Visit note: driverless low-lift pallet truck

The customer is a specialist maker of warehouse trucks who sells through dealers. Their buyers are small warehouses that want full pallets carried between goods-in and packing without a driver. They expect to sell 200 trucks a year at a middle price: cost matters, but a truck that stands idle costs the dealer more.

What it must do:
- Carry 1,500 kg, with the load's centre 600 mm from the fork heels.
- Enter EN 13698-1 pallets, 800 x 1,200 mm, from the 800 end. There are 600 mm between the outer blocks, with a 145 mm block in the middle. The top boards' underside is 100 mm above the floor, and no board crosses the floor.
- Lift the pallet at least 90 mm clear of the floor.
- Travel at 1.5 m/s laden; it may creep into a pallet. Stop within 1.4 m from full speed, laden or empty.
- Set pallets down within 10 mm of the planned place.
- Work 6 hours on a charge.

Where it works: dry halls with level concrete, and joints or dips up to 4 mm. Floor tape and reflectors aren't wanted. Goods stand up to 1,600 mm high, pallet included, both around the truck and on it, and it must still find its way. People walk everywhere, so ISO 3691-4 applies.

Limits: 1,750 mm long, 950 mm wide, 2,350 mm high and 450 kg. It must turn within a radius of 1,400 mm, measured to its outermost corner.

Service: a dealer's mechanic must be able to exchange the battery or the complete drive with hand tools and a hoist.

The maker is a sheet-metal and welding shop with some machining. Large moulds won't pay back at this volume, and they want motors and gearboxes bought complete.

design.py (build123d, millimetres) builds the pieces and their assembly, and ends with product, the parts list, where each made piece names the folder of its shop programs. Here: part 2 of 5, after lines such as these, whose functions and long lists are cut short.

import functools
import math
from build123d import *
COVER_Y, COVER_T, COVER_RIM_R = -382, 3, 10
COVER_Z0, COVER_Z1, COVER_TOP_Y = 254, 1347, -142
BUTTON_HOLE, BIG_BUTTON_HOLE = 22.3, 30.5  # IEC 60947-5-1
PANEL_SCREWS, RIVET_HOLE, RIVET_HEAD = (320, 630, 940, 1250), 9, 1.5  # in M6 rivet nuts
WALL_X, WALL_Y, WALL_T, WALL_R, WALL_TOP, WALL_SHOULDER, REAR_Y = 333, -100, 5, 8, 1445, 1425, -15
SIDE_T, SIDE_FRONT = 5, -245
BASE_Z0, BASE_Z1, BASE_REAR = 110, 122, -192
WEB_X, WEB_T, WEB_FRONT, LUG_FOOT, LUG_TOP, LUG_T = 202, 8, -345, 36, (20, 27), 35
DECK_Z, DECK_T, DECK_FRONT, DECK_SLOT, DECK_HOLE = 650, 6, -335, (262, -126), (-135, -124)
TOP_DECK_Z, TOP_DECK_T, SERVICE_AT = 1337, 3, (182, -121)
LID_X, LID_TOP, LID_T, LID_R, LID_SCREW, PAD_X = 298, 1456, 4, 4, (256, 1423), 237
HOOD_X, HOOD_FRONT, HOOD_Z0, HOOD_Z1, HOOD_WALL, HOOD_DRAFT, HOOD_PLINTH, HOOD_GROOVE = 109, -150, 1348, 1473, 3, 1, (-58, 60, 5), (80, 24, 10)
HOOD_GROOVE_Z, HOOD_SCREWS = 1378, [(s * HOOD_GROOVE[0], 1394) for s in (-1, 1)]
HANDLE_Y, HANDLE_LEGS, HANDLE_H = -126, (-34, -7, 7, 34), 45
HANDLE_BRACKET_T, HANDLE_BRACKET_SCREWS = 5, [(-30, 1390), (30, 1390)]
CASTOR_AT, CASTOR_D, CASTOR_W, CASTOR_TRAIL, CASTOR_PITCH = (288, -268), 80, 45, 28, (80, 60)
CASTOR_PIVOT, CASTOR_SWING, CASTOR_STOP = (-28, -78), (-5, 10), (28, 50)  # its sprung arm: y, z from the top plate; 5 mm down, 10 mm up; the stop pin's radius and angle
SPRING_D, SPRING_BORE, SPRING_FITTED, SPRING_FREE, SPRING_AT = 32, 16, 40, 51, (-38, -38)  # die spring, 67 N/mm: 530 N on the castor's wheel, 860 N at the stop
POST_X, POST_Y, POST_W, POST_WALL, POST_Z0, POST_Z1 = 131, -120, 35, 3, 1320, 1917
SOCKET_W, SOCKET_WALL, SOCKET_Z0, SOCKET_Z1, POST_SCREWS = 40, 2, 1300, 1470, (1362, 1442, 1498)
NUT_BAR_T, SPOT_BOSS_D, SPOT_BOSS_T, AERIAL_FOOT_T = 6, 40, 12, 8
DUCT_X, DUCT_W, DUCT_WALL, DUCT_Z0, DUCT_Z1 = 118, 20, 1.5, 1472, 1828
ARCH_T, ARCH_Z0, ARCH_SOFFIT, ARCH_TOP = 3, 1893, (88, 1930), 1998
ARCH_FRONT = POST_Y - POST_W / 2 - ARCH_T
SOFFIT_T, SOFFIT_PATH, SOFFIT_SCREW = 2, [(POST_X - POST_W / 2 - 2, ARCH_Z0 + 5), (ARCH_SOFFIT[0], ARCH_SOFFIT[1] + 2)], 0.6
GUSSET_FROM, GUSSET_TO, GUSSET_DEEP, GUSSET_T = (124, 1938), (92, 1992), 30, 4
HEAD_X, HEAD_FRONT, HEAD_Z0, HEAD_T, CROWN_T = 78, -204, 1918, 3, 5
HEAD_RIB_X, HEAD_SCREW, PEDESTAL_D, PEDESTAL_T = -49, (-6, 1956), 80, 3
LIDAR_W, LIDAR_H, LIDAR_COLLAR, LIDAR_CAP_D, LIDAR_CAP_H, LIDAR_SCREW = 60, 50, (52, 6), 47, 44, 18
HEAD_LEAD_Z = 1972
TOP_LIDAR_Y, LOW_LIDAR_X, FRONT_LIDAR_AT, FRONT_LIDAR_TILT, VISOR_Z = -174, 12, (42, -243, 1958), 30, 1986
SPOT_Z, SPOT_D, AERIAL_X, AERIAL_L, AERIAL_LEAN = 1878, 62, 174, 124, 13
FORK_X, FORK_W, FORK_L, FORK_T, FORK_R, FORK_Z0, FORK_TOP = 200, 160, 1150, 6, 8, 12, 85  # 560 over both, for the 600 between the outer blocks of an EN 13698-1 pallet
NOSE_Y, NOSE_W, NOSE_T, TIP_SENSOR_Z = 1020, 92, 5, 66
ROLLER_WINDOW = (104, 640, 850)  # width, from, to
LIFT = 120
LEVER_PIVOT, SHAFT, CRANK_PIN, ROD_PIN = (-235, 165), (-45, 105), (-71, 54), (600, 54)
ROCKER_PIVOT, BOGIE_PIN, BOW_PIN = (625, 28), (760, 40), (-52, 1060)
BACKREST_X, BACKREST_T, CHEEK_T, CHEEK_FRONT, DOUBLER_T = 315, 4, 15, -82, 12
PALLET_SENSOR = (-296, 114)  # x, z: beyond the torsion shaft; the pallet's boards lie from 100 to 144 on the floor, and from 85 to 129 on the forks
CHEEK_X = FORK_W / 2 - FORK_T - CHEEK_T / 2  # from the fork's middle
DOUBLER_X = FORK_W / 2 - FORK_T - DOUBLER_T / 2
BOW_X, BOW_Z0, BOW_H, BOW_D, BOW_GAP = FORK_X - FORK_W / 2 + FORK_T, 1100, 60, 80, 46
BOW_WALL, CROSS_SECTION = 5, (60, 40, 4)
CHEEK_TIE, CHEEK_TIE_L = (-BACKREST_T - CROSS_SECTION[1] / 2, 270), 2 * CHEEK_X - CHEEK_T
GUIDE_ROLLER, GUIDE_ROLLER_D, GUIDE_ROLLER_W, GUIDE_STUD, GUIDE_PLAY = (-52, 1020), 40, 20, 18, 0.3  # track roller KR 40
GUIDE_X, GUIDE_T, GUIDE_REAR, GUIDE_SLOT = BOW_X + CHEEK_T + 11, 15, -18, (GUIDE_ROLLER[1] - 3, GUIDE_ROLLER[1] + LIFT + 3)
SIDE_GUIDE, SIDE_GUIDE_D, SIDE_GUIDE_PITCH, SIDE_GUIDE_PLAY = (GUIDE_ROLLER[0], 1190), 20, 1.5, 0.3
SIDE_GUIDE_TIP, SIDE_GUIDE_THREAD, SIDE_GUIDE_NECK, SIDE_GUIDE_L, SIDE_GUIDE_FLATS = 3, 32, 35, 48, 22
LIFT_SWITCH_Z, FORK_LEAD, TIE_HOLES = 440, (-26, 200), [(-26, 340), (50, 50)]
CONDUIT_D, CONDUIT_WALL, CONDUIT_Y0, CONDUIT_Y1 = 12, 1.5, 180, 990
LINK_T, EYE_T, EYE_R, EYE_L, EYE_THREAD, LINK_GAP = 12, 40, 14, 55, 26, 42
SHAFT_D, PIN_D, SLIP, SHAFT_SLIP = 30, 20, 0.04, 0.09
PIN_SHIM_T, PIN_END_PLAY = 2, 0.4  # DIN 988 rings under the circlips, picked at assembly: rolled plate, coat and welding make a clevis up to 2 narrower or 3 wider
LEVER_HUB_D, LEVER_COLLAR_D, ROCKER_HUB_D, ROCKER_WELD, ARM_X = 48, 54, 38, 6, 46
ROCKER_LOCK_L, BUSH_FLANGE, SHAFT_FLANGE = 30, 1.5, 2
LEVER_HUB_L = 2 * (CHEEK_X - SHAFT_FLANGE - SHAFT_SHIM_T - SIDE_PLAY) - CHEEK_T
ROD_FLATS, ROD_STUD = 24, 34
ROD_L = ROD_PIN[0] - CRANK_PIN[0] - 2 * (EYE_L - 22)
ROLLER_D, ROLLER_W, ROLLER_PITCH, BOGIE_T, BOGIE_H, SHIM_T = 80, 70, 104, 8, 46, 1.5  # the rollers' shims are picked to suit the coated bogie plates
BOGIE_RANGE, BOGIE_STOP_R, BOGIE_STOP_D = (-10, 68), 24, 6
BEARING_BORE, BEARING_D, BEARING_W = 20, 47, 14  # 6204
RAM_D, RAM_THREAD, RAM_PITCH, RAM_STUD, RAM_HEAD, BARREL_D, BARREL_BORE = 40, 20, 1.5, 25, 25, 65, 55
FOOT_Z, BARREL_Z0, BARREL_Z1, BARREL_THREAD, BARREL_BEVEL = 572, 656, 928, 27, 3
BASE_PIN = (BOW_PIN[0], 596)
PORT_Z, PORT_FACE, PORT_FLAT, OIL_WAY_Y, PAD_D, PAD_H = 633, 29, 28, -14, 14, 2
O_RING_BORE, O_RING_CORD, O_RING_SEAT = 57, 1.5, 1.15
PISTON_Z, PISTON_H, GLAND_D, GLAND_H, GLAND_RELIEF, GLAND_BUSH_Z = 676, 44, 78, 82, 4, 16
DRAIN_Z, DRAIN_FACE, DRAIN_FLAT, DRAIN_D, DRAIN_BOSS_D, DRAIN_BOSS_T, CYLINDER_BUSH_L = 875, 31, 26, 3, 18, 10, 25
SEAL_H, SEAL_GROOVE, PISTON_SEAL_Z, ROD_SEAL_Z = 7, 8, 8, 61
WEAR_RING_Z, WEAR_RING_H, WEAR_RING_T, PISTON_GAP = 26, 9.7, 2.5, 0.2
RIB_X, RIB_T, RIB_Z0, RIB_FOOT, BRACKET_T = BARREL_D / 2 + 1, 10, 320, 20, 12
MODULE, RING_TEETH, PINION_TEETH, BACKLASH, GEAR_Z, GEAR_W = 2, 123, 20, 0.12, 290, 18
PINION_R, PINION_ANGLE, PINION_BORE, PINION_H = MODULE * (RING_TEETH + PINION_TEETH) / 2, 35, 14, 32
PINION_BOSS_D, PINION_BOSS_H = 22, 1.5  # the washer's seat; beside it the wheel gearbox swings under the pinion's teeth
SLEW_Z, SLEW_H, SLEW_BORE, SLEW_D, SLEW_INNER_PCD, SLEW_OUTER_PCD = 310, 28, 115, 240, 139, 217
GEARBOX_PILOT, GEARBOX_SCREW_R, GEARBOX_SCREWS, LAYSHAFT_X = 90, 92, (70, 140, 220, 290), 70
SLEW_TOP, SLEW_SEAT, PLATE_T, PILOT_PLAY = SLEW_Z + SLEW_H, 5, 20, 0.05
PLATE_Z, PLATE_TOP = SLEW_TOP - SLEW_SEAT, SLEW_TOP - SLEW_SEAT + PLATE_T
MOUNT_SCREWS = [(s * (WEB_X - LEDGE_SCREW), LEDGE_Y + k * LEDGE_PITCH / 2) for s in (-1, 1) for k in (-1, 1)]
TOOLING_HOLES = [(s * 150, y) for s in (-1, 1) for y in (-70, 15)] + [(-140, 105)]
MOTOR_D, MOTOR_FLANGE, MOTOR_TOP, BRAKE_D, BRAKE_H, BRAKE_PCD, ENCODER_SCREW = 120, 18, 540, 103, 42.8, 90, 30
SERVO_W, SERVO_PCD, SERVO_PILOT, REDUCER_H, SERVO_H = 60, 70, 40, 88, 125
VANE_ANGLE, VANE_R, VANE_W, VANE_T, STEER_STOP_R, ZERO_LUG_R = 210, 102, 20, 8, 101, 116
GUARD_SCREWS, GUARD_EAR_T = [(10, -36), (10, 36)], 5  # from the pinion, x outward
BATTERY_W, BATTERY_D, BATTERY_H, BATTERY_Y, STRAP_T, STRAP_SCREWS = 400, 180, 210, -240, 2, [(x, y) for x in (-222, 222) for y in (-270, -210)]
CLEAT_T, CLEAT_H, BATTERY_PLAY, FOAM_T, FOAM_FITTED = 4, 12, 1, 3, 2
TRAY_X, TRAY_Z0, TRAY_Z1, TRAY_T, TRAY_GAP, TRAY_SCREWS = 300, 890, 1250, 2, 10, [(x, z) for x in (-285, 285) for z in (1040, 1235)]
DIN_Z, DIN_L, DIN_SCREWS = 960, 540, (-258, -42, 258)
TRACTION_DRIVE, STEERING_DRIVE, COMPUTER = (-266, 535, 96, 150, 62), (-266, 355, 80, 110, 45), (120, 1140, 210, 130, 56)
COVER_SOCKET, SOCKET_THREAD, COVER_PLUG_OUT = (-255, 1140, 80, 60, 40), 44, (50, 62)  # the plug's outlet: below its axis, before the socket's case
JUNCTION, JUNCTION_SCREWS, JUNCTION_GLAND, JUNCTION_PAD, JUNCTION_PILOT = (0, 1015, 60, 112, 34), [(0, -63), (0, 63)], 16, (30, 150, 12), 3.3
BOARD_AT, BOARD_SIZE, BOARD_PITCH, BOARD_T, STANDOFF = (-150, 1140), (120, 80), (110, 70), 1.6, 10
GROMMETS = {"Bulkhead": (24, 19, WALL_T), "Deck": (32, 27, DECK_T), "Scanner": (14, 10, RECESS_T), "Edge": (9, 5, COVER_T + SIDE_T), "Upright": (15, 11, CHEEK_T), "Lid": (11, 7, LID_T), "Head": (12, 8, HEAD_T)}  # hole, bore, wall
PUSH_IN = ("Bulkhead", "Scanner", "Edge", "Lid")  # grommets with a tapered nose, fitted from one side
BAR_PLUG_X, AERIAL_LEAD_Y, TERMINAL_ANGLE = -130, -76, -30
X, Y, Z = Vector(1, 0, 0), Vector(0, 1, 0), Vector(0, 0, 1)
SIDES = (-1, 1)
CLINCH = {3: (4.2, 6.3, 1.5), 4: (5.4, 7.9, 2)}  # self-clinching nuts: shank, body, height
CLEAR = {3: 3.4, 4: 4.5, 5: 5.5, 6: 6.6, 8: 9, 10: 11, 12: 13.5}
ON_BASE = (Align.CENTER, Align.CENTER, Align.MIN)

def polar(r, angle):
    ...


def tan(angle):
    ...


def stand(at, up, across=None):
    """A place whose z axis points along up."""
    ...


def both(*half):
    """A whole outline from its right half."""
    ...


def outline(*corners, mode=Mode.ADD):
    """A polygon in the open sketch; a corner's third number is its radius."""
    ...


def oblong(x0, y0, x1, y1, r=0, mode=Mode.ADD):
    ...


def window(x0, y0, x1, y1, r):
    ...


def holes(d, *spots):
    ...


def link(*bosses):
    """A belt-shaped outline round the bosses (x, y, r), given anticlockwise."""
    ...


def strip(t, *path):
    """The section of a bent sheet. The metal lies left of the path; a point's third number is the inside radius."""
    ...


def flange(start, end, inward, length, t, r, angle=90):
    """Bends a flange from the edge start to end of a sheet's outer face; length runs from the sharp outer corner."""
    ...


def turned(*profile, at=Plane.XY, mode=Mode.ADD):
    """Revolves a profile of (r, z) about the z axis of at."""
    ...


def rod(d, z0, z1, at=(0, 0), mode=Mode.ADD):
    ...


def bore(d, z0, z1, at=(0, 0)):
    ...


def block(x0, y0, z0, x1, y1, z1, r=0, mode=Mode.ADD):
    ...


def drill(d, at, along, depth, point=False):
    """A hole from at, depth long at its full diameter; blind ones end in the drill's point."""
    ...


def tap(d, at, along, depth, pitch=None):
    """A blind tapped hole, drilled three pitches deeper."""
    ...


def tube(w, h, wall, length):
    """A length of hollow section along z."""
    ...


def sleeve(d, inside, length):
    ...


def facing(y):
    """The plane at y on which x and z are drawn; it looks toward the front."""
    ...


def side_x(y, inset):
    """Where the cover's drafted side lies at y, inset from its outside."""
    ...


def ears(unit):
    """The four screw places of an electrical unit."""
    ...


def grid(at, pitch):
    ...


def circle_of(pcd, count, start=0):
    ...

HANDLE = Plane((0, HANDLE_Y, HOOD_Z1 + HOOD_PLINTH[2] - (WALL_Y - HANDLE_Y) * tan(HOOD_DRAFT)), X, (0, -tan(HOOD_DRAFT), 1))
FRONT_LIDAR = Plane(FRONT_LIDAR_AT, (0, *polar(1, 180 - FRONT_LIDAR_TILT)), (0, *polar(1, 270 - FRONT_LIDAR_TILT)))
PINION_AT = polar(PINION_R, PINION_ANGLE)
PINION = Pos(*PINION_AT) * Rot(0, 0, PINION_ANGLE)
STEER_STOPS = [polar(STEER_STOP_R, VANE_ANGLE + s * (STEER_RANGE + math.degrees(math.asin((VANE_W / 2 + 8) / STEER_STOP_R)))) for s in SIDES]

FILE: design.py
def make_cylinder_foot():
    """A flat bar under the cylinder's ribs and the guide ribs, which leads their push out to the webs."""
    with BuildPart() as foot:
        with BuildSketch():
            outline(*both((WEB_X + WEB_T, WALL_Y + WALL_T), (WEB_X + WEB_T, WALL_Y + WALL_T + 6), (GUIDE_X + GUIDE_T, WALL_Y + WALL_T + RIB_FOOT)))
        extrude(amount=-BRACKET_T)
    return foot.part


def make_guide_rib(slot=GUIDE_ROLLER_D + GUIDE_PLAY):
    """The fork frame's track roller runs in its slot; two of them take the 4.2 kN with which the laden frames lean together. Its head carries a side guide."""
    wall, top = WALL_Y + WALL_T, SIDE_GUIDE[1] + 32
    with BuildPart() as rib:
        with BuildSketch(Plane.YZ):
            outline((wall, RIB_Z0), (wall + RIB_FOOT, RIB_Z0), (GUIDE_REAR, DECK_Z), (GUIDE_REAR, top, 20), (wall, top))
            with Locations((GUIDE_ROLLER[0], sum(GUIDE_SLOT) / 2)):
                SlotCenterToCenter(GUIDE_SLOT[1] - GUIDE_SLOT[0], slot, rotation=90, mode=Mode.SUBTRACT)
            holes(SIDE_GUIDE_D, SIDE_GUIDE)
            holes(PIN_D + 4, BASE_PIN)  # the cylinder's pin goes in through here
        extrude(amount=GUIDE_T / 2, both=True)
    return rib.part


def side_guide_outline():
    r, core, flat = SIDE_GUIDE_D / 2, SIDE_GUIDE_D / 2 - 1.25, SIDE_GUIDE_FLATS / 2
    return [(0, 0), (core - 0.5, 0), (core, 0.5), (core, SIDE_GUIDE_TIP), (r, SIDE_GUIDE_TIP + 1.25), (r, SIDE_GUIDE_THREAD), (core, SIDE_GUIDE_THREAD), (core, SIDE_GUIDE_NECK),
            (flat - 0.5, SIDE_GUIDE_NECK), (flat + 2, SIDE_GUIDE_NECK + 1.5), (flat + 2, SIDE_GUIDE_L - 1.5), (flat - 0.5, SIDE_GUIDE_L), (0, SIDE_GUIDE_L)]


def make_side_guide():
    """A bronze thrust screw, set to its play against the upright's bare, greased flank. The rated load 100 off centre puts 1.6 kN on it, 7.5 MPa, and none across the ram."""
    with BuildPart() as guide:
        turned(*side_guide_outline())
        hexagon(SIDE_GUIDE_FLATS, 0, SIDE_GUIDE_L, Mode.INTERSECT)
    return guide.part


def make_top_deck():
    inset, front = COVER_T + SIDE_T, COVER_TOP_Y + 1
    with BuildPart() as deck:
        with BuildSketch():
            outline((POST_X + SOCKET_W / 2 - 0.5, front), (side_x(front, inset), front), (side_x(WALL_Y, inset), WALL_Y), (POST_X + SOCKET_W / 2 - 0.5, WALL_Y))
            holes(BUTTON_HOLE, SERVICE_AT)
        extrude(amount=TOP_DECK_T / 2, both=True)
    return deck.part


def make_post_socket():
    with BuildPart() as socket:
        tube(SOCKET_W, SOCKET_W, SOCKET_WALL, SOCKET_Z1 - SOCKET_Z0)
        for z in POST_SCREWS[:2]:
            drill(CLEAR[6], (SOCKET_W / 2, 0, z - SOCKET_Z0), -X, SOCKET_WALL)
    return socket.part


def make_lid():
    front, x = WALL_Y + WALL_T + LID_T + LID_R, LID_X
    with BuildPart() as lid:
        block(-x, front, LID_TOP - LID_T, x, REAR_Y, LID_TOP)
        flange((4 - x, front, LID_TOP), (x - 4, front, LID_TOP), -Z, 52, LID_T, LID_R)
        flange((x, front + 4, LID_TOP), (x, REAR_Y, LID_TOP), -Z, 34, LID_T, LID_R, 45)
        flange((-x, REAR_Y, LID_TOP), (-x, front + 4, LID_TOP), -Z, 34, LID_T, LID_R, 45)
        for s in SIDES:
            drill(CLEAR[10], (s * LID_SCREW[0], WALL_Y + WALL_T, LID_SCREW[1]), Y, LID_T)
            bore(GROMMETS["Lid"][0], LID_TOP - LID_T, LID_TOP, (s * DUCT_X, AERIAL_LEAD_Y))  # aerial leads
    return lid.part


def make_lid_pad():
    with BuildPart() as pad:
        with BuildSketch():
            RectangleRounded(56, 36, 6)
        extrude(amount=8)
    return pad.part


def hood_body(inset, foot=HOOD_Z0):
    """The solid that the hood's skin encloses, inset from its outside; it narrows toward the front."""
    x, top, (left, right, plinth), (groove_x, groove_w, groove_d) = HOOD_X - inset, HOOD_Z1 - inset, HOOD_PLINTH, HOOD_GROOVE
    with BuildPart() as body:
        with BuildSketch(facing(WALL_Y)):
            outline((-x, foot), (x, foot), (x, top, 5 - inset), (right - inset, top), (right - inset, top + plinth), (left + inset, top + plinth), (left + inset, top), (-x, top, 5 - inset))
        extrude(amount=WALL_Y - HOOD_FRONT - inset, taper=HOOD_DRAFT)
        with BuildSketch(facing(HOOD_FRONT)):  # two upright grooves
            for x in (-groove_x, groove_x):
                oblong(x - groove_w / 2 - inset, HOOD_GROOVE_Z - inset, x + groove_w / 2 + inset, HOOD_Z1 + 20, 3 + inset)
        extrude(amount=-groove_d - inset, taper=5, mode=Mode.SUBTRACT)
    return body.part


def make_centre_hood():
    floor = HOOD_FRONT + HOOD_GROOVE[2] + HOOD_WALL
    with BuildPart() as hood:
        add(hood_body(0))
        add(hood_body(HOOD_WALL, HOOD_Z0 - 10), mode=Mode.SUBTRACT)
        for x, z in HOOD_SCREWS:  # screw bosses
            turned((1.8, 0), (3.8, 0), (4.3, WALL_Y - floor + 1), (0, WALL_Y - floor + 1), (0, WALL_Y - floor - 1), (1.45, WALL_Y - floor - 1), at=Plane((x, WALL_Y, z), X, -Y))
        for leg in HANDLE_LEGS:
            drill(CLEAR[4], HANDLE.from_local_coords((leg, 0, 1)), -HANDLE.z_dir, HOOD_WALL + 2)
    return hood.part


def make_handle():
    with BuildPart() as handle:
        with BuildSketch(Plane.XY.offset(HANDLE_H - 16)):
            with Locations((8, 0)):
                SlotOverall(114, 40)
        extrude(amount=16)
        fillet(handle.edges().group_by(Axis.Z)[-1], 8)
        fillet(handle.edges().group_by(Axis.Z)[0], 3)
        for x in HANDLE_LEGS:
            rod(11, 0, HANDLE_H - 15, (x, 0))
            bore(3.3, 0, 15, (x, 0))
    return handle.part


def make_handle_bracket():
    """It takes the handle's load past the plastic hood, into the bulkhead."""
    t, top, reach = HANDLE_BRACKET_T, HOOD_Z1 + HOOD_PLINTH[2] - HOOD_WALL, 40
    with BuildPart() as bracket:
        with BuildSketch(Plane.YZ):
            strip(t, (WALL_Y, HOOD_Z0 + 17), (WALL_Y, top, t), (WALL_Y - reach, top - reach * tan(HOOD_DRAFT)))
        extrude(amount=48, both=True)
        for leg in HANDLE_LEGS:
            drill(CLEAR[4], HANDLE.from_local_coords((leg, 0, 0)), -HANDLE.z_dir, HOOD_WALL + t + 1)
        for x, z in HANDLE_BRACKET_SCREWS:
            drill(5, (x, WALL_Y, z), -Y, t)
    return bracket.part


# ================================================================ Gantry
def make_gantry_post():
    with BuildPart() as post:
        tube(POST_W, POST_W, POST_WALL, POST_Z1 - POST_Z0)
        for d, z in [(CLEAR[6], z) for z in POST_SCREWS] + [(CLEAR[12], SPOT_Z)]:
            drill(d, (POST_W / 2, 0, z - POST_Z0), -X, POST_WALL)
    return post.part


def make_nut_bar():
    """It lies inside a post; the top screw keeps it there while the gantry is off."""
    with BuildPart() as bar:
        with BuildSketch(Plane.YZ):
            oblong(-10, POST_SCREWS[0] - 12, 10, POST_SCREWS[-1] + 12, 3)
            holes(6, *[(0, z) for z in POST_SCREWS])
        extrude(amount=NUT_BAR_T / 2, both=True)
    return bar.part


def make_spot_boss():
    return sleeve(SPOT_BOSS_D, 12, SPOT_BOSS_T)


def make_aerial_duct():
    with BuildPart() as duct:
        tube(DUCT_W, DUCT_W, DUCT_WALL, DUCT_Z1 - DUCT_Z0)
    return duct.part


def arch_outline():
    outer = POST_X + POST_W / 2
    outline(*both(ARCH_SOFFIT, (POST_X - POST_W / 2, ARCH_Z0), (outer, ARCH_Z0), (outer, 1902, 2), (AERIAL_X - 10, 1906, 2), (AERIAL_X - 10, 1921, 2), (139, 1942, 6), (139, 1965, 6), (117, 1976, 6), (93, ARCH_TOP)))


def make_rear_arch():
    with BuildPart() as arch:
        with BuildSketch(Plane.XZ):
            arch_outline()
        extrude(amount=ARCH_T)
    return arch.part


def make_front_arch():
    z = HEAD_Z0 - HEAD_T - LIDAR_H / 2
    with BuildPart() as arch:
        with BuildSketch(Plane.XZ):
            arch_outline()
            outline((-HEAD_X - 2, ARCH_SOFFIT[1]), (-HEAD_X - 2, HEAD_Z0 - HEAD_T, 3), (-52, HEAD_Z0 - HEAD_T), (-52, 1892, 5), (-22, 1892), (-22, 1866, 4), (-33, 1862, 4),  # hanger and curved guard
                    (-16, 1818, 40), (36, 1806, 8), (46, 1820, 3), (34, 1822), (34, 1860), (46, 1868), (46, HEAD_Z0 - HEAD_T), (HEAD_X + 2, HEAD_Z0 - HEAD_T, 3), (HEAD_X + 2, ARCH_SOFFIT[1]))
            holes(CLEAR[4], *[(LOW_LIDAR_X + s * LIDAR_SCREW, z) for s in SIDES])
            with Locations((4, 1826)):
                SlotOverall(12, 3.5, rotation=70, mode=Mode.SUBTRACT)
            window(-60, 1945, 60, 1985, 10)  # cables pass into the head
        extrude(amount=ARCH_T)
    return arch.part


def make_arch_cap():
    with BuildPart() as cap:
        with BuildSketch(Plane.XZ):
            strip(2, *both((POST_X + POST_W / 2 - 1, POST_Z1 + 2), (90, ARCH_TOP, 3)))
        extrude(amount=POST_W / 2, both=True)
    return cap.part


def soffit_screws():
    """Places on the soffit's two slopes, looking down."""
    low, high = [Vector(x, POST_Y, z) for x, z in SOFFIT_PATH]
    at, out = low + (high - low) * SOFFIT_SCREW, (high - low).cross(Y)
    return [stand((s * at.X, at.Y, at.Z), (s * out.X, 0, out.Z), Y) for s in SIDES]


def make_arch_soffit():
    """It comes off for drawing in the leads."""
    with BuildPart() as soffit:
        with BuildSketch(facing(POST_Y)):
            strip(SOFFIT_T, *both(SOFFIT_PATH[0], (*SOFFIT_PATH[1], 3))[::-1])
        extrude(amount=POST_W / 2 - 0.5, both=True)
        with Locations(*soffit_screws()):
            Cylinder(CLEAR[6] / 2, 4 * SOFFIT_T, mode=Mode.SUBTRACT)
    return soffit.part


def make_soffit_lug():
    with BuildPart() as lug:
        with BuildSketch():
            Rectangle(POST_W, 20)
            holes(6, (0, 0))
        extrude(amount=-NUT_BAR_T)
    return lug.part


def make_arch_gusset():
    length = math.dist(GUSSET_FROM, GUSSET_TO)
    with BuildPart() as gusset:
        with BuildSketch():
            outline((0, 0), (length, 0), (length, GUSSET_DEEP, 2), (0, 3))
        extrude(amount=GUSSET_T / 2, both=True)
    return gusset.part


def make_head_rib():
    with BuildPart() as rib:
        with BuildSketch(Plane.YZ):
            outline((0, HEAD_Z0), (0, ARCH_TOP), (-14, ARCH_TOP, 2), (-14, ARCH_TOP - 20, 2), (-7, ARCH_TOP - 26, 2), (-7, HEAD_Z0, 2))
        extrude(amount=GUSSET_T / 2, both=True)
    return rib.part


def make_head_box():
    with BuildPart() as box:
        with BuildSketch(Plane.XY.offset(HEAD_Z0)):
            strip(HEAD_T, (-HEAD_X, ARCH_FRONT), (-HEAD_X, HEAD_FRONT, HEAD_T), (HEAD_X, HEAD_FRONT, HEAD_T), (HEAD_X, ARCH_FRONT))
        extrude(amount=ARCH_TOP - HEAD_Z0)
        drill(GROMMETS["Head"][0], (FRONT_LIDAR_AT[0], HEAD_FRONT, HEAD_LEAD_Z), Y, HEAD_T)
        drill(5, (HEAD_SCREW[0], HEAD_FRONT, HEAD_SCREW[1]), Y, HEAD_T)
    return box.part


def make_head_floor():
    with BuildPart() as floor:
        with BuildSketch():
            outline(*both((HEAD_X + 2, HEAD_FRONT - 2, 6), (HEAD_X + 2, ARCH_FRONT)))
            holes(10, *[(s * LIDAR_SCREW, TOP_LIDAR_Y) for s in SIDES], (LOW_LIDAR_X, TOP_LIDAR_Y + 16))  # key and cable ways
        extrude(amount=-HEAD_T)
    return floor.part


def make_head_plate():
    with BuildPart() as plate:
        with BuildSketch():
            oblong(-HEAD_X + 8, HEAD_FRONT - 6, HEAD_X - 8, POST_Y + POST_W / 2 + ARCH_T, 8)
            holes(CLEAR[4], *[(s * LIDAR_SCREW, TOP_LIDAR_Y) for s in SIDES])
            holes(12, (0, TOP_LIDAR_Y))
        extrude(amount=CROWN_T)
    return plate.part


def make_lidar_pedestal():
    with BuildPart() as disc:
        with BuildSketch():
            Circle(PEDESTAL_D / 2)
            holes(CLEAR[4], *[(s * LIDAR_SCREW, 0) for s in SIDES])
            holes(12, (0, 0))
        extrude(amount=PEDESTAL_T)
    return disc.part


def front_lidar_screws(out):
    return [FRONT_LIDAR.location * stand((s * LIDAR_SCREW, LIDAR_W / 2 + out, LIDAR_H / 2), Y) for s in SIDES]


def make_visor():
    x0 = FRONT_LIDAR_AT[0] - LIDAR_W / 2 - HEAD_T
    x1 = x0 + LIDAR_W + 2 * HEAD_T + 1
    with BuildPart() as visor:
        with BuildSketch(facing(HEAD_FRONT)):
            strip(HEAD_T, (x1, HEAD_Z0), (x1, VISOR_Z, HEAD_T), (x0, VISOR_Z, HEAD_T), (x0, HEAD_Z0))
        extrude(amount=84)
        fillet(visor.edges().filter_by(Axis.X).group_by(Axis.Z)[0].group_by(Axis.Y)[0], 20)
        with Locations(*front_lidar_screws(0)):
            Cylinder(CLEAR[4] / 2, 4 * HEAD_T, mode=Mode.SUBTRACT)
    return visor.part

def make_aerial_foot():
    with BuildPart() as foot:
        with BuildSketch():
            outline((POST_X + POST_W / 2 - AERIAL_X, -12), (12, -12, 8), (12, 12, 8), (POST_X + POST_W / 2 - AERIAL_X, 12))
            holes(8, (0, 0))
        extrude(amount=-AERIAL_FOOT_T)
    return foot.part


# ================================================================ Fork frame
def make_fork():
    x, flat = FORK_W / 2, FORK_W / 2 - FORK_T - FORK_R
    y, z = ROCKER_PIVOT
    slope = (x - NOSE_W / 2) / (FORK_L - NOSE_Y)
    wall = NOSE_T * math.hypot(1, slope)
    with BuildPart() as fork:
        with BuildSketch(facing(NOSE_Y)):
            strip(FORK_T, (x, 0), (x, FORK_TOP, FORK_R), (-x, FORK_TOP, FORK_R), (-x, 0))
        extrude(amount=NOSE_Y + BACKREST_T)
        with BuildSketch(Plane.YZ):  # the walls' lower edge
            outline((-BACKREST_T, 0), (-BACKREST_T, FORK_Z0), (NOSE_Y - 35, FORK_Z0), (NOSE_Y, FORK_Z0 + 8), (NOSE_Y, 0))
        extrude(amount=x, both=True, mode=Mode.SUBTRACT)
        with BuildSketch(Plane.XY.offset(FORK_TOP)):  # the tongue that the nose band goes round
            outline(*both((flat, NOSE_Y), (flat, NOSE_Y + 6), (x - wall - 6 * slope, NOSE_Y + 6), (NOSE_W / 2 - wall + NOSE_T * slope, FORK_L - NOSE_T, 12)))
        extrude(amount=-FORK_T)
        block(-ROLLER_WINDOW[0] / 2, ROLLER_WINDOW[1], FORK_TOP - FORK_T, ROLLER_WINDOW[0] / 2, ROLLER_WINDOW[2], FORK_TOP, 14, Mode.SUBTRACT)
        drill(PIN_D, (-x, y, z), X, FORK_W)
    return fork.part


def make_fork_nose():
    x, low = FORK_W / 2, 50
    with BuildPart() as nose:
        with BuildSketch(Plane.XY.offset(FORK_Z0 + 8)):
            strip(NOSE_T, *both((x - 0.4, NOSE_Y + 1.5), (NOSE_W / 2, FORK_L, 12)))
        extrude(amount=FORK_TOP - FORK_Z0 - 8)
        for s in SIDES:  # the underside rises to enter a pallet
            along = Vector(s * (NOSE_W / 2 - x + 0.4), FORK_L - NOSE_Y - 1.5)
            with BuildSketch(Plane((s * (x - 0.4), NOSE_Y + 1.5, 0), along, along.cross(Z))):
                outline((9, FORK_Z0 + 8), (160, FORK_Z0 + 8), (160, low), (108, low))
            extrude(amount=x - 30, both=True, mode=Mode.SUBTRACT)
        drill(12, (0, FORK_L, TIP_SENSOR_Z), -Y, NOSE_T)
    return nose.part


def make_fork_conduit():  # for the tip sensor's lead
    return sleeve(CONDUIT_D, CONDUIT_D - 2 * CONDUIT_WALL, CONDUIT_Y1 - CONDUIT_Y0)


def make_doubler():
    """Only a fork's outer one takes a lock pin. Punched on from below, it falls out of the notch, which leaves 35 under the fork's top."""
    low = FORK_Z0 + 1 - ROCKER_PIVOT[1]
    notch = low + ROCKER_LOCK_L + 1
    with BuildPart() as doubler:
        with BuildSketch(Plane.YZ):
            outline(*both((46, low, 6), (46, 24, 6), (22, 24, 8), (8, notch, 8)))
            holes(PIN_D, (0, 0))
        extrude(amount=DOUBLER_T / 2, both=True)
        drill(4, (0, 0, notch), -Z, notch - low)
    return doubler.part


def cheek(*top, bores=()):
    """A bearing plate of the torsion shaft, whose tail is welded inside the fork."""
    tail = FORK_TOP - FORK_T - FORK_R
    with BuildPart() as plate:
        with BuildSketch(Plane.YZ):
            outline((-BACKREST_T, tail), *top, (CHEEK_FRONT, 60), (-68, FORK_Z0 + 10), (96, FORK_Z0 + 10), (96, tail, 8))
            holes(SHAFT_D + 4, SHAFT)
            holes(GROMMETS["Upright"][0], FORK_LEAD)
            holes(CLEAR[6], CHEEK_TIE)  # vents the ties
            for d, at in bores:
                holes(d, at)
        extrude(amount=CHEEK_T / 2, both=True)
    return plate.part


def make_upright():
    top, front, z = BOW_Z0 + BOW_H + 6, CHEEK_FRONT + 14, LIFT_SWITCH_Z
    vane = [(front, z + 30), (CHEEK_FRONT - 4, z + 12), (CHEEK_FRONT - 4, z - 12), (front, z - 30)]  # seen by the lift switches
    ear = [(SIDE_GUIDE[0] + 24, SIDE_GUIDE[1] + 16, 8), (-BACKREST_T - BOW_D - 4, SIDE_GUIDE[1] + 16, 8)]  # the side guide's track begins here
    return cheek((-BACKREST_T, top), *ear, (-BACKREST_T - BOW_D - 4, GUIDE_ROLLER[1] - 30), (front, GUIDE_ROLLER[1] - 100), *vane, (front, 180), (CHEEK_FRONT, 140),
                 bores=[(GUIDE_STUD, GUIDE_ROLLER), *[(CLEAR[6], at) for at in TIE_HOLES]])  # the small holes take the sensor leads' ties


def make_outer_cheek():
    top = CHEEK_TIE[1] + CROSS_SECTION[0] / 2 + 8
    return cheek((-BACKREST_T, top), (-BACKREST_T - CROSS_SECTION[1] - 8, top, 6), (CHEEK_FRONT, 140))


def make_cheek_tie():
    """Two of these and the upper cross member make one beam across the frame, which holds the outer cheeks against the levers' pull and spares the backrest."""
    with BuildPart() as tie:
        tube(*CROSS_SECTION, CHEEK_TIE_L)
    return tie.part


def make_cross_member():
    with BuildPart() as member:
        tube(*CROSS_SECTION, 2 * BOW_X)
    return member.part


def make_bow():
    with BuildPart() as bow:
        tube(BOW_D, BOW_H, BOW_WALL, 2 * BOW_X)
    return bow.part


def make_bow_lug():
    with BuildPart() as lug:
        with BuildSketch(Plane.YZ):
            outline(*both((22, -24, 18), (24, BOW_Z0 - BOW_PIN[1])))
            holes(PIN_D, (0, 0))
        extrude(amount=LINK_T / 2, both=True)
    return lug.part


def make_backrest():
    with BuildPart() as plate:
        with BuildSketch(Plane.XZ):
            outline(*both((BACKREST_X, FORK_TOP), (BACKREST_X, BOW_Z0 + BOW_H + 6, 40)))
            window(-BOW_X + 15, 980, BOW_X - 15, BOW_Z0 - 8, 25)  # reaches the bow's pin
            holes(12, PALLET_SENSOR)
        extrude(amount=BACKREST_T)
    return plate.part


# ================================================================ Linkage
def make_lever_plate():
    with BuildPart() as plate:
        with BuildSketch(Plane.YZ):
            link((*LEVER_PIVOT, 22), (*SHAFT, 34))
            link((*CRANK_PIN, 21), (*SHAFT, 34), (-118, 118, 6))
            holes(LEVER_HUB_D + 0.4, SHAFT)
            holes(PIN_D, LEVER_PIVOT, CRANK_PIN)
        extrude(amount=LINK_T / 2, both=True)
    return plate.part


def hub(d, inside, length):
    """A sleeve about z = 0 with a lead-in at each end."""
    r, i, h = d / 2, inside / 2, length / 2
    turned((i + 1, -h), (r - 1, -h), (r, 1 - h), (r, h - 1), (r - 1, h), (i + 1, h), (i, h - 1), (i, 1 - h))


def make_lever_hub():
    with BuildPart() as part:
        hub(LEVER_HUB_D, SHAFT_D, LEVER_HUB_L)
        rod(LEVER_COLLAR_D, -LINK_GAP / 2, LINK_GAP / 2)  # the plates are clamped to its shoulders for welding
        bore(SHAFT_D + 1, -LINK_GAP / 2 - LINK_T - 6, LINK_GAP / 2 + LINK_T + 6)  # relieved where the welds shrink it
        drill(8, (0, -LEVER_COLLAR_D / 2, 0), Y, LEVER_COLLAR_D)
    return part.part


def shaft(d, length, *cross_holes, slip=SLIP):
    """Ground bar about z = 0 with lead-ins and cross holes (diameter, z) for spring pins."""
    r, h = (d - slip) / 2, length / 2
    with BuildPart() as bar:
        turned((0, -h), (r - 1, -h), (r, 1 - h), (r, h - 1), (r - 1, h), (0, h))
        for size, z in cross_holes:
            drill(size, (0, -d / 2, z), Y, d)
    return bar.part


def make_torsion_shaft():
    return shaft(SHAFT_D, 2 * (FORK_X + CHEEK_X) + CHEEK_T, *[(8, s * FORK_X) for s in SIDES], slip=SHAFT_SLIP)


def make_rocker_pin():
    return shaft(PIN_D, FORK_W, (4, DOUBLER_X))


def make_bogie_pin():
    return shaft(PIN_D, 2 * (ARM_X + LINK_T), *[(4, s * (ROLLER_W / 2 + SHIM_T + BOGIE_T / 2)) for s in SIDES])


def make_roller_axle():
    return shaft(PIN_D, ROLLER_W + 2 * (SHIM_T + BOGIE_T), *[(4, s * (ROLLER_W / 2 + SHIM_T + BOGIE_T / 2)) for s in SIDES])


CIRCLIP = {20: (19, 1.3, 1.2, 2.6, 4)}  # DIN 471: groove, its width, thickness, ring's width, lugs


def clip_pin(d, grip):
    (groove, width, *_), r, h = CIRCLIP[d], (d - SLIP) / 2, grip / 2
    half = [(r, h), (groove / 2, h), (groove / 2, h + width), (r, h + width), (r, h + 3.5), (r - 1, h + 4.5), (0, h + 4.5)]
    with BuildPart() as pin:
        turned(*[(r, -z) for r, z in reversed(half)], *half)
    return pin.part


LINK_W, BOW_W, BASE_W = LINK_GAP + 2 * LINK_T, BOW_GAP + 2 * LINK_T, 2 * (RIB_X + RIB_T)
LINK_GRIP, BOW_GRIP, BASE_GRIP = [clevis + 2 * PIN_SHIM_T + PIN_END_PLAY for clevis in (LINK_W, BOW_W, BASE_W)]


def make_lever_pin():
    """It also serves at both ends of the push rods."""
    return clip_pin(PIN_D, LINK_GRIP)


def make_bow_pin():
    return clip_pin(PIN_D, BOW_GRIP)


def make_base_pin():
    return clip_pin(PIN_D, BASE_GRIP)


def make_rod_eye():
    """Its two bushes bear 42 MPa at the start of a rated lift, and 38 where the forks meet the pallet."""
    with BuildPart() as eye:
        with BuildSketch(Plane.YZ):
            Circle(EYE_R)
            oblong(0, -EYE_R, EYE_L, EYE_R)
            holes(PIN_D + 2, (0, 0))
        extrude(amount=EYE_T / 2, both=True)
        tap(16, (0, EYE_L, 0), -Y, EYE_THREAD)
    return eye.part


def make_crank_eye():
    """The rod eye with a left-hand thread."""
    return make_rod_eye()


def push_rod_outline():
    h, shoulder, flat = ROD_L / 2, ROD_L / 2 - ROD_STUD, ROD_FLATS / 2
    half = [(flat + 2, shoulder - 3), (flat - 1, shoulder), (6.5, shoulder), (6.5, shoulder + 4), (8, shoulder + 4), (8, h - 1.5), (6.5, h), (0, h)]
    return [*[(r, -z) for r, z in reversed(half)], *half]


def make_push_rod():
    """A turnbuckle of hexagon bar: M16 left-hand at the crank, right-hand at the rocker. A sixth of a turn moves the rollers 3.5 mm."""
    with BuildPart() as bar:
        turned(*push_rod_outline())
        hexagon(ROD_FLATS, -ROD_L / 2, ROD_L / 2, Mode.INTERSECT)
    return bar.part


def make_rocker_arm():
    with BuildPart() as arm:
        with BuildSketch(Plane.YZ):
            link((*ROCKER_PIVOT, ROCKER_HUB_D / 2 + 1), (*BOGIE_PIN, 18), (ROCKER_PIVOT[0] + 28, 46, 16))
            for s, end in zip(SIDES, BOGIE_RANGE):  # two horns keep the bogie from turning over
                with Locations(Pos(*BOGIE_PIN) * Rot(0, 0, end) * Pos(BOGIE_STOP_R / 2 + 2, s * (BOGIE_STOP_D / 2 + 5))):
                    RectangleRounded(BOGIE_STOP_R + 4, 10, 3)
            holes(PIN_D + 3, ROCKER_PIVOT, BOGIE_PIN)
        extrude(amount=LINK_T / 2, both=True)
    return arm.part


def make_rocker_hub():
    """Each end is bevelled for a groove weld all round, 6 deep in the 7.5 wall: 80 MPa of shear under the rated load. Its bore backs the bushes, which bear 43 MPa at most."""
    r, i, length = ROCKER_HUB_D / 2, (PIN_D + 3) / 2, 2 * ARM_X
    with BuildPart() as part:
        turned((i, 0), (r - ROCKER_WELD, 0), (r, ROCKER_WELD), (r, length - ROCKER_WELD), (r - ROCKER_WELD, length), (i, length))
    return part.part


def make_rocker_lug():
    """The fork's top limits its reach, so its head is widened on the side that the pin presses."""
    reach, angle = math.dist(ROD_PIN, ROCKER_PIVOT), math.degrees(math.atan2(ROD_PIN[1] - ROCKER_PIVOT[1], ROD_PIN[0] - ROCKER_PIVOT[0]))
    brow = Vector(ROCKER_PIVOT) + Vector(polar(reach, angle - 20))
    with BuildPart() as lug:
        with BuildSketch(Plane.YZ):
            link((*ROD_PIN, EYE_R), (*ROCKER_PIVOT, ROCKER_HUB_D / 2 + 6), (brow.X, brow.Y, EYE_R))
            with Locations(Pos(*ROCKER_PIVOT) * Rot(0, 0, angle)):
                Rectangle(60, 60, align=(Align.MAX, Align.CENTER), mode=Mode.SUBTRACT)  # a saddle on the hub
            holes(ROCKER_HUB_D, ROCKER_PIVOT)
            holes(PIN_D, ROD_PIN)
        extrude(amount=LINK_T / 2, both=True)
    return lug.part


def make_bogie_plate():
    """The pivot's lock pin passes only the upper, compressed side, and is driven on into the pivot to free it. The lower side stays whole: 40 MPa under the rated load."""
    axles, end = [s * ROLLER_PITCH / 2 for s in SIDES], ROLLER_PITCH / 2 + 18
    with BuildPart() as plate:
        with BuildSketch(Plane.YZ):
            outline(*both((14, -BOGIE_H / 2, 30), (end - 32, -17, 30), (end, -17, 12), (end, 17, 12), (end - 32, 17, 30), (14, BOGIE_H / 2, 30)))
            holes(PIN_D, (0, 0), *[(y, 0) for y in axles])
            holes(BOGIE_STOP_D, (BOGIE_STOP_R, 0))
        extrude(amount=BOGIE_T / 2, both=True)
        for y in axles:
            drill(4, (0, y, 17), -Z, 34)
        drill(4, (0, 0, BOGIE_H / 2), -Z, BOGIE_H / 2)
    return plate.part


def make_roller_spacer():
    return sleeve(PIN_D + 5, PIN_D + 1, ROLLER_W - 2 * BEARING_W)


# ================================================================ Lift cylinder
def make_cylinder_base():
    """A long spigot keeps the piston clear of the weld; the piston rests on a small pad, so that the oil gets under it."""
    r, i, port = BARREL_D / 2, BARREL_BORE / 2 - 0.05, PORT_Z - FOOT_Z
    top, spigot = BARREL_Z0 - FOOT_Z, PISTON_Z - PAD_H - FOOT_Z
    with BuildPart() as base:
        turned((0, 0), (r - 1, 0), (r, 1), (r, top - BARREL_BEVEL), (i + 1, top), (i, top), (i, spigot - 1), (i - 1, spigot), (PAD_D / 2, spigot), (PAD_D / 2, spigot + PAD_H), (0, spigot + PAD_H))
        block(-r, -r, port - PORT_FLAT / 2, r, -PORT_FACE, port + PORT_FLAT / 2, mode=Mode.SUBTRACT)  # sealing face, ISO 1179
        drill(PIN_D + 3, (-r, 0, BASE_PIN[1] - FOOT_Z), X, BARREL_D)
        tap(16.7, (0, -PORT_FACE, port), Y, 13, 1.337)  # G3/8
        drill(8, (0, OIL_WAY_Y, spigot), -Z, spigot - port, point=True)
    return base.part


def make_barrel():
    r, i, top, drain = BARREL_D / 2, BARREL_BORE / 2, BARREL_Z1 - BARREL_Z0, DRAIN_Z - BARREL_Z0
    with BuildPart() as barrel:  # honed tube; thread M65 x 2; bevelled with the base for a V weld over its spigot
        turned((i, 0), (i + 1, 0), (r, BARREL_BEVEL), (r, top - 1.3), (r - 1.3, top), (i + 0.8, top), (i, top - 3))
        block(DRAIN_FACE, -r, drain - DRAIN_FLAT / 2, r, r, drain + DRAIN_FLAT / 2, mode=Mode.SUBTRACT)
        drill(DRAIN_D, (r, 0, drain), -X, r)  # the rod side drains to the tank, above the piston's stroke
    return barrel.part


def make_drain_boss():
    """Rp1/8. The welding jig lines it up with the base's pin bore, so the gland may tighten at any angle."""
    return sleeve(DRAIN_BOSS_D, 9.7, DRAIN_BOSS_T)


def make_gland():
    r, land, seat, seal, thread = GLAND_D / 2, RAM_D / 2 + 0.2, RAM_D / 2 + 2, RAM_D / 2 + 5, BARREL_D / 2
    low, bush_top, ring = 4 - BARREL_THREAD, GLAND_BUSH_Z + 40, O_RING_BORE / 2 + O_RING_CORD
    with BuildPart() as gland:
        turned((thread, low), (r - 1, low), (r, low + 1), (r, GLAND_H - 1), (r - 1, GLAND_H), (seal, GLAND_H), (seal, GLAND_H - SEAL_H), (land, GLAND_H - SEAL_H),  # wiper's seat
               (land, ROD_SEAL_Z + SEAL_GROOVE), (seal, ROD_SEAL_Z + SEAL_GROOVE), (seal, ROD_SEAL_Z), (land, ROD_SEAL_Z), (land, bush_top),  # seal's groove
               (seat, bush_top), (seat, GLAND_BUSH_Z), (seat + 0.5, GLAND_BUSH_Z - 1), (seat + 0.5, O_RING_SEAT), (ring, O_RING_SEAT), (ring, 0),
               (thread + 0.3, 0), (thread + 0.3, -GLAND_RELIEF), (thread, -GLAND_RELIEF))
        for s in SIDES:  # for a pin spanner
            drill(6.5, (0, s * r, 30), -s * Y, 5, point=True)
    return gland.part


def make_piston_rod():
    r, top, t = (RAM_D - SLIP) / 2, BOW_PIN[1] + RAM_HEAD - PISTON_Z - PISTON_H, RAM_THREAD / 2
    with BuildPart() as ram:
        turned((0, -RAM_STUD), (t - 1.5, -RAM_STUD), (t, 1.5 - RAM_STUD), (t, -4), (t - 1.5, -4), (t - 1.5, 0), (r - 1, 0), (r, 1), (r, top - 5), (r - 2, top), (0, top))
        drill(PIN_D + 3, (-RAM_D / 2, 0, top - RAM_HEAD), X, RAM_D)
    return ram.part


def make_piston():
    """It runs on its wear ring, clear of the bore."""
    r, seat, top = BARREL_BORE / 2 - PISTON_GAP, BARREL_BORE / 2 - 5, PISTON_SEAL_Z + SEAL_GROOVE
    ring, ring_top = BARREL_BORE / 2 - WEAR_RING_T, WEAR_RING_Z + WEAR_RING_H
    with BuildPart() as piston:
        turned((0, 0), (r - 2, 0), (r, 2), (r, PISTON_SEAL_Z), (seat, PISTON_SEAL_Z), (seat, top), (r, top), (r, WEAR_RING_Z), (ring, WEAR_RING_Z), (ring, ring_top), (r, ring_top),
               (r, PISTON_H - 1), (r - 1, PISTON_H), (0, PISTON_H))
        tap(RAM_THREAD, (0, 0, PISTON_H), -Z, RAM_STUD + 3, RAM_PITCH)
    return piston.part


STOP_TUBE_L = BARREL_Z1 + O_RING_SEAT - PISTON_Z - PISTON_H - LIFT


def make_stop_tube():
    return sleeve(BARREL_BORE - 3, RAM_D + 2, STOP_TUBE_L)


# ================================================================ Drive and steering unit
def gear_outline(teeth, start=0):
    """Involute teeth, 20 degrees, with a tooth at the angle start."""
    pitch_r, alpha = MODULE * teeth / 2, math.radians(20)
    base_r, tip_r, root_r = pitch_r * math.cos(alpha), pitch_r + MODULE, pitch_r - 1.25 * MODULE
    involute = lambda a: math.tan(a) - a
    half = lambda r: math.degrees((math.pi * MODULE / 2 - BACKLASH) / (2 * pitch_r) + involute(alpha) - involute(math.acos(min(base_r / r, 1))))
    foot_r, step = root_r + 0.3 * MODULE, 360 / teeth
    root = half(foot_r) + math.degrees(0.15 * MODULE / root_r)
    with BuildLine() as tooth:
        for s in SIDES:
            ThreePointArc(*[polar(r, s * half(r)) for r in (foot_r, pitch_r, tip_r)])
            Line(polar(foot_r, s * half(foot_r)), polar(root_r, s * root))
        ThreePointArc(*[polar(tip_r, s * half(tip_r)) for s in (-1, 0, 1)])
        Line(polar(root_r, root), polar(root_r, step - root))
    return Face(Wire([edge.rotate(Axis.Z, start + k * step) for k in range(teeth) for edge in tooth.edges()]))


def ring_gear_blank():
    r, seat = MODULE * (RING_TEETH + 2) / 2, SLEW_Z - GEAR_Z
    return [(GEARBOX_PILOT / 2 + 1, 0), (r, 0), (r, GEAR_W), (82, GEAR_W), (82, seat), (SLEW_BORE / 2 - 0.02, seat), (SLEW_BORE / 2 - 0.02, seat + 3), (SLEW_BORE / 2 - 1, seat + 4),
            (GEARBOX_PILOT / 2, seat + 4), (GEARBOX_PILOT / 2, 1)]


def make_ring_gear():
    with BuildPart() as gear:
        extrude(gear_outline(RING_TEETH, PINION_ANGLE), amount=GEAR_W, dir=Z)
        bore(GEARBOX_PILOT + 20, 0, GEAR_W)
        turned(*[(min(r, 100), z) for r, z in ring_gear_blank()])
        for at in circle_of(SLEW_INNER_PCD, 6, 30):
            turned((0, 0), (9, 0), (4.5, 4.5), (4.5, 30), (0, 30), at=Plane((*at, 0)), mode=Mode.SUBTRACT)
        for angle in GEARBOX_SCREWS:
            bore(10, 0, GEAR_W, polar(GEARBOX_SCREW_R, angle))
    return gear.part


def pinion_blank():
    r, i, boss = MODULE * (PINION_TEETH + 2) / 2, PINION_BORE / 2, PINION_BOSS_D / 2
    return [(i + 0.5, 0), (boss, 0), (boss, PINION_BOSS_H), (r, PINION_BOSS_H), (r, GEAR_W + 1), (15, GEAR_W + 1), (15, PINION_H - 1), (14, PINION_H), (i + 0.5, PINION_H), (i, PINION_H - 0.5), (i, 0.5)]


def make_pinion():
    with BuildPart() as pinion:
        extrude(Pos(0, 0, PINION_BOSS_H) * gear_outline(PINION_TEETH), amount=GEAR_W + 1 - PINION_BOSS_H, dir=Z)
        bore(PINION_BORE + 4, 0, GEAR_W + 1)
        turned(*[(min(r, 16), z) for r, z in pinion_blank()])
        block(0, -2.5, 0, PINION_BORE / 2 + 2.3, 2.5, PINION_H, mode=Mode.SUBTRACT)  # DIN 6885 keyway
    return pinion.part


def make_pinion_guard():
    """A cup over the pinion and its mesh, hung under the drive plate; the steering axis lies at -x."""
    inner, low, step = MODULE * (PINION_TEETH + 2) / 2 + 3, GEAR_Z - PLATE_Z - 10.5, GEAR_Z - PLATE_Z + 2
    with BuildPart() as guard:
        rod(2 * inner + 6, low, 0)
        with BuildSketch():
            link((*GUARD_SCREWS[0], 7), (0, 0, inner))
            link((*GUARD_SCREWS[1], 7), (0, 0, inner))
            holes(CLEAR[5], *GUARD_SCREWS)
        extrude(amount=-GUARD_EAR_T)
        bore(2 * inner, low + 3, 0)
        bore(MODULE * (RING_TEETH + 2) + 6, low, 0, (-PINION_R, 0))
        bore(2 * (LAYSHAFT_X + 62), low, step, (-PINION_R, 0))  # the gearbox swings by
    return guard.part


def reducer_screws():
    return [(PINION_AT[0] + x, PINION_AT[1] + y) for x, y in circle_of(SERVO_PCD + 4, 4, PINION_ANGLE + 45)]


def make_drive_plate(seat=SLEW_SEAT):
    """The slewing ring's seat and the steering gearbox's pilot are cut in one set-up, which fixes the gears' centres."""
    r = (SLEW_D + PILOT_PLAY) / 2
    with BuildPart() as plate:
        with BuildSketch():
            outline(*both((110, -126, 20), (WEB_X - 2, -96, 10), (WEB_X - 2, 132, 10)))
            holes(182, (0, 0))
            holes(SERVO_PILOT + PILOT_PLAY, PINION_AT)
            holes(12, *MOUNT_SCREWS)
            holes(CLEAR[6], *TOOLING_HOLES)
            holes(8, *circle_of(SLEW_OUTER_PCD, 12))
            holes(10, *STEER_STOPS)
            holes(5, *reducer_screws(), *[tuple((PINION * Pos(*at)).position)[:2] for at in GUARD_SCREWS])
        extrude(amount=PLATE_T)
        if seat:
            turned((0, 0), (r + 0.5, 0), (r, 0.5), (r, seat), (0, seat), mode=Mode.SUBTRACT)
    return plate.part


def make_steering_vane():
    with BuildPart() as vane:
        with BuildSketch():
            outline(*[(y, x, r) for x, y, r in both((VANE_W / 2, VANE_R, 0), (VANE_W / 2, 82, 4), (52, 74, 10), (44, 40, 0))])
            holes(MOTOR_D + 1, (0, 0))
            holes(CLEAR[8], *[polar(SLEW_INNER_PCD / 2, s * 30) for s in SIDES])
        extrude(amount=VANE_T)
    return vane.part


def make_switch_lug():
    with BuildPart() as lug:
        with BuildSketch(Plane.YZ):
            outline(*both((15, 0), (15, 22, 6)))
            holes(12, (0, 10))
        extrude(amount=8)
    return lug.part


# ================================================================ Carriers of the electrics
def make_electrics_tray():
    with BuildPart() as tray:
        with BuildSketch(Plane.XZ):
            oblong(-TRAY_X, TRAY_Z0, TRAY_X, TRAY_Z1, 8)
            holes(CLEAR[4], *TRAY_SCREWS)
            holes(CLINCH[4][0], *ears(COMPUTER), *ears(COVER_SOCKET), *[(x, DIN_Z) for x in DIN_SCREWS])
            holes(CLINCH[3][0], *grid(BOARD_AT, BOARD_PITCH))
        extrude(amount=TRAY_T)
    return tray.part


def make_junction_pad():
    """It is bonded inside the front cover and takes the junction box's screws."""
    with BuildPart() as pad:
        with BuildSketch():
            RectangleRounded(*JUNCTION_PAD[:2], 4)
            holes(JUNCTION_PILOT, *JUNCTION_SCREWS)
        extrude(amount=JUNCTION_PAD[2])
    return pad.part


def make_battery_strap():
    x, end = BATTERY_W / 2 + BATTERY_PLAY, STRAP_SCREWS[-1][0] + 14
    with BuildPart() as strap:
        with BuildSketch(facing(BATTERY_Y)):
            strip(STRAP_T, *both((end, 0), (x, 0, 2), (x, BATTERY_H + FOAM_FITTED, 2))[::-1])
        extrude(amount=45, both=True)
        for at in STRAP_SCREWS:
            bore(CLEAR[6], 0, STRAP_T, at)
    return strap.part


# ================================================================ Standard parts
CAP_HEAD = {3: (5.5, 3, 2.5), 4: (7, 4, 3), 5: (8.5, 5, 4), 6: (10, 6, 5), 8: (13, 8, 6), 10: (16, 10, 8), 12: (18, 12, 10)}  # diameter, height, key
BUTTON_HEAD = {4: (7.6, 2.2, 2.5), 5: (9.5, 2.75, 3), 6: (10.5, 3.3, 4), 10: (17.5, 5.5, 6)}
PAN_HEAD = {2.9: (5.6, 2.4, 2), 4.2: (8, 3.1, 3)}


def hexagon(across, z0, z1, mode=Mode.ADD):
    with BuildSketch(Plane.XY.offset(z0)) as flat:
        RegularPolygon(across / 2, 6, major_radius=False)
    extrude(flat.sketch, amount=z1 - z0, mode=mode)


@functools.cache
def make_screw(name):
    standard, size = name.split()
    d, length = map(float, size.lstrip("M").split("x"))
    tip = [(0, -length), (0.42 * d, -length), (d / 2, 0.08 * d - length)]
    with BuildPart() as screw:
        if standard == "ISO10642":
            turned(*tip, (d / 2, -0.62 * d), (1.12 * d, 0), (0, 0))
            hexagon(0.625 * d, -0.45 * d, 0, Mode.SUBTRACT)
        else:
            head, high, key = {"ISO4762": CAP_HEAD, "ISO7380": BUTTON_HEAD, "TAPPING": PAN_HEAD}[standard][d]
            turned(*tip, (d / 2, 0), (head / 2, 0), (head / 2, high, high * (0.1 if standard == "ISO4762" else 0.8)), (0, high))
            hexagon(key, 0.45 * high, high, Mode.SUBTRACT)
    return screw.part


def make_nut(d, across, high):
    with BuildPart() as nut:
        hexagon(across, 0, high)
        bore(d, 0, high)
    return nut.part


def make_lock_nut():
    """ISO 7040 M10."""
    with BuildPart() as nut:
        add(make_nut(10, 16, 8.4))
        turned((5, 8.4), (7.5, 8.4), (7.5, 11.4, 1.2), (5, 11.4))
    return nut.part


def make_clinch_nut(d):
    shank, body, high = CLINCH[d]
    with BuildPart() as nut:
        turned((d / 2, -0.9), (shank / 2, -0.9), (shank / 2, 0), (body / 2, 0), (body / 2, high), (d / 2, high))
    return nut.part


def make_rivet_nut():
    """M6 with a flat head, before it is set."""
    r = RIVET_HOLE / 2 - 0.05
    with BuildPart() as nut:
        turned((3, -14), (r - 0.4, -14), (r, -13.6), (r, 0), (6.5, 0), (6.5, RIVET_HEAD), (3.6, RIVET_HEAD), (3.6, -7.5), (3, -7.5))
    return nut.part


def make_standoff():
    with BuildPart() as standoff:
        hexagon(5.5, 0, STANDOFF)
        rod(3, -5, 0)
        bore(3, STANDOFF - 7, STANDOFF)
    return standoff.part


def make_bush(d, outside, length):
    """ISO 3547, as fitted."""
    lead, ease = (1 if d >= 20 else 0.6), 0.1 * (outside - d)
    i, r = d / 2, outside / 2
    with BuildPart() as bush:
        turned((i + ease, 0), (r - lead * tan(20), 0), (r, lead), (r, length - lead), (r - lead * tan(20), length), (i + ease, length), (i, length - ease), (i, ease))
        block(-0.05 - 0.004 * outside, -outside, 0, 0.05 + 0.004 * outside, 0, length, mode=Mode.SUBTRACT)  # the joint
    return bush.part


def make_flanged_bush(d, outside, length, flange_d):
    """ISO 3547; its flange seats on z = 0."""
    wall = (outside - d) / 2
    with BuildPart() as bush:
        turned((d / 2, wall - length), (outside / 2 - 0.3, wall - length), (outside / 2, wall - length + 0.8), (outside / 2, 0), (flange_d / 2, 0), (flange_d / 2, wall), (d / 2, wall))
    return bush.part


def make_circlip(d):
    groove, _, t, width, lug = CIRCLIP[d]
    with BuildPart() as ring:
        with BuildSketch():
            with Locations((0, 0.2 * width)):
                Circle(groove / 2 + 0.8 * width)
            oblong(-5.5, -groove / 2 - lug + 1, 5.5, -groove / 4, 1)
            holes(groove, (0, 0))
            window(-1.8, -groove, 1.8, 0, 0)
        extrude(amount=t)
    return ring.part


def make_shim(t=SHIM_T, d=PIN_D, outside=28):
    """DIN 988."""
    return sleeve(outside, d + 0.1, t)


def make_spring_pin(d, length):
    with BuildPart() as pin:
        turned((0.3 * d, -length), (0.42 * d, -length), (d / 2, 0.2 * d - length), (d / 2, -0.2 * d), (0.42 * d, 0), (0.3 * d, 0))
        block(-0.06 * d, -d, -length, 0.06 * d, 0, 0, mode=Mode.SUBTRACT)
    return pin.part


def make_o_ring():
    with BuildPart() as ring:
        Torus((O_RING_BORE + O_RING_CORD) / 2, O_RING_CORD / 2)
    return ring.part


def make_grommet(name):
    """The panel lies below z = 0."""
    hole, inside, wall = GROMMETS[name]
    i, r, lip = inside / 2, hole / 2, hole / 2 + 2
    nose = [(r - 0.5, -wall - 2), (r + 1, -wall - 0.4), (r + 1, -wall)]
    flange = [(lip, -wall - 2, 0.8), (lip, -wall, 0.8)]
    with BuildPart() as grommet:
        turned((i, -wall - 2, 0.4), *(nose if name in PUSH_IN else flange), (r, -wall), (r, 0), (lip, 0, 0.8), (lip, 2, 0.8), (i, 2, 0.4))
    return grommet.part


def make_wear_ring():
    with BuildPart() as ring:
        rod(BARREL_BORE - SLIP, 0.1, WEAR_RING_H - 0.1)
        bore(BARREL_BORE - 2 * WEAR_RING_T, 0, WEAR_RING_H)
        block(-1, 0, 0, 1, BARREL_BORE, WEAR_RING_H, mode=Mode.SUBTRACT)  # the joint
    return ring.part


def make_rod_seal(inside=RAM_D):
    """A U-cup whose lips open toward +z; before fitting they stand out by 0.6."""
    r, w, h = inside / 2, 5, SEAL_H
    half = [(0.2, 1), (0.44, 1), (0.62, 0.82), (0.48, 0.4), (0.48, 0.06), (0.43, 0)]
    with BuildPart() as seal:
        turned((r + w / 2, 0.55 * h), *[(r + w / 2 + u * w, v * h) for u, v in both(*half)])
    return seal.part

def make_load_roller():
    r, h, seat = ROLLER_D / 2, ROLLER_W / 2, (BEARING_D - 0.02) / 2  # N7
    with BuildPart() as roller:
        turned((seat, -h), (r, -h, 3), (r, h, 3), (seat, h), (seat, h - BEARING_W), (seat - 3, h - BEARING_W), (seat - 3, BEARING_W - h), (seat, BEARING_W - h))
    return roller.part


def make_castor_plate_part():
    with BuildPart() as plate:
        with BuildSketch():
            RectangleRounded(CASTOR_PITCH[0] + 22, CASTOR_PITCH[1] + 22, 8)
            holes(CLEAR[8], *grid((0, 0), CASTOR_PITCH))
        extrude(amount=-5)
        turned((0, -5), (34, -5), (34, -10), (8, -10), (8, -18), (13, -18), (13, -21), (0, -21))
    return plate.part


CASTOR_AXLE, CASTOR_ARM_X = (CASTOR_TRAIL, CASTOR_D / 2 - BASE_Z0), CASTOR_W / 2 + 1


def make_castor_fork():
    (y, z), x, seat = CASTOR_PIVOT, CASTOR_ARM_X + 4.1, SPRING_AT[0] - SPRING_FITTED
    with BuildPart() as fork:
        for s in SIDES:
            with BuildSketch(Plane.YZ.offset(s * (x + 2))):
                outline((y - 14, -15), (20, -15), (-2, -62), (y + 12, z - 12, 8), (y - 14, z - 12, 8))
            extrude(amount=2, both=True)
            with Locations(stand((s * x, *tuple(Vector(CASTOR_PIVOT) + Vector(polar(*CASTOR_STOP)))[:2]), -s * X)):
                Cylinder(3, 4, align=ON_BASE)
        with BuildSketch(Plane.XY.offset(-17.9)):
            outline(*both((20, seat - 4), (x + 4, y - 14), (x + 4, 20)))
        extrude(amount=3.9)
        block(-20, seat - 4, SPRING_AT[1] - 20, 20, seat, -15)  # the spring's seat
        rod(72, -17.9, -10.1)
        bore(16.1, -18, -10)
        with Locations(stand((0, y, z), X)):
            Cylinder(6, 2 * x + 8)
    return fork.part
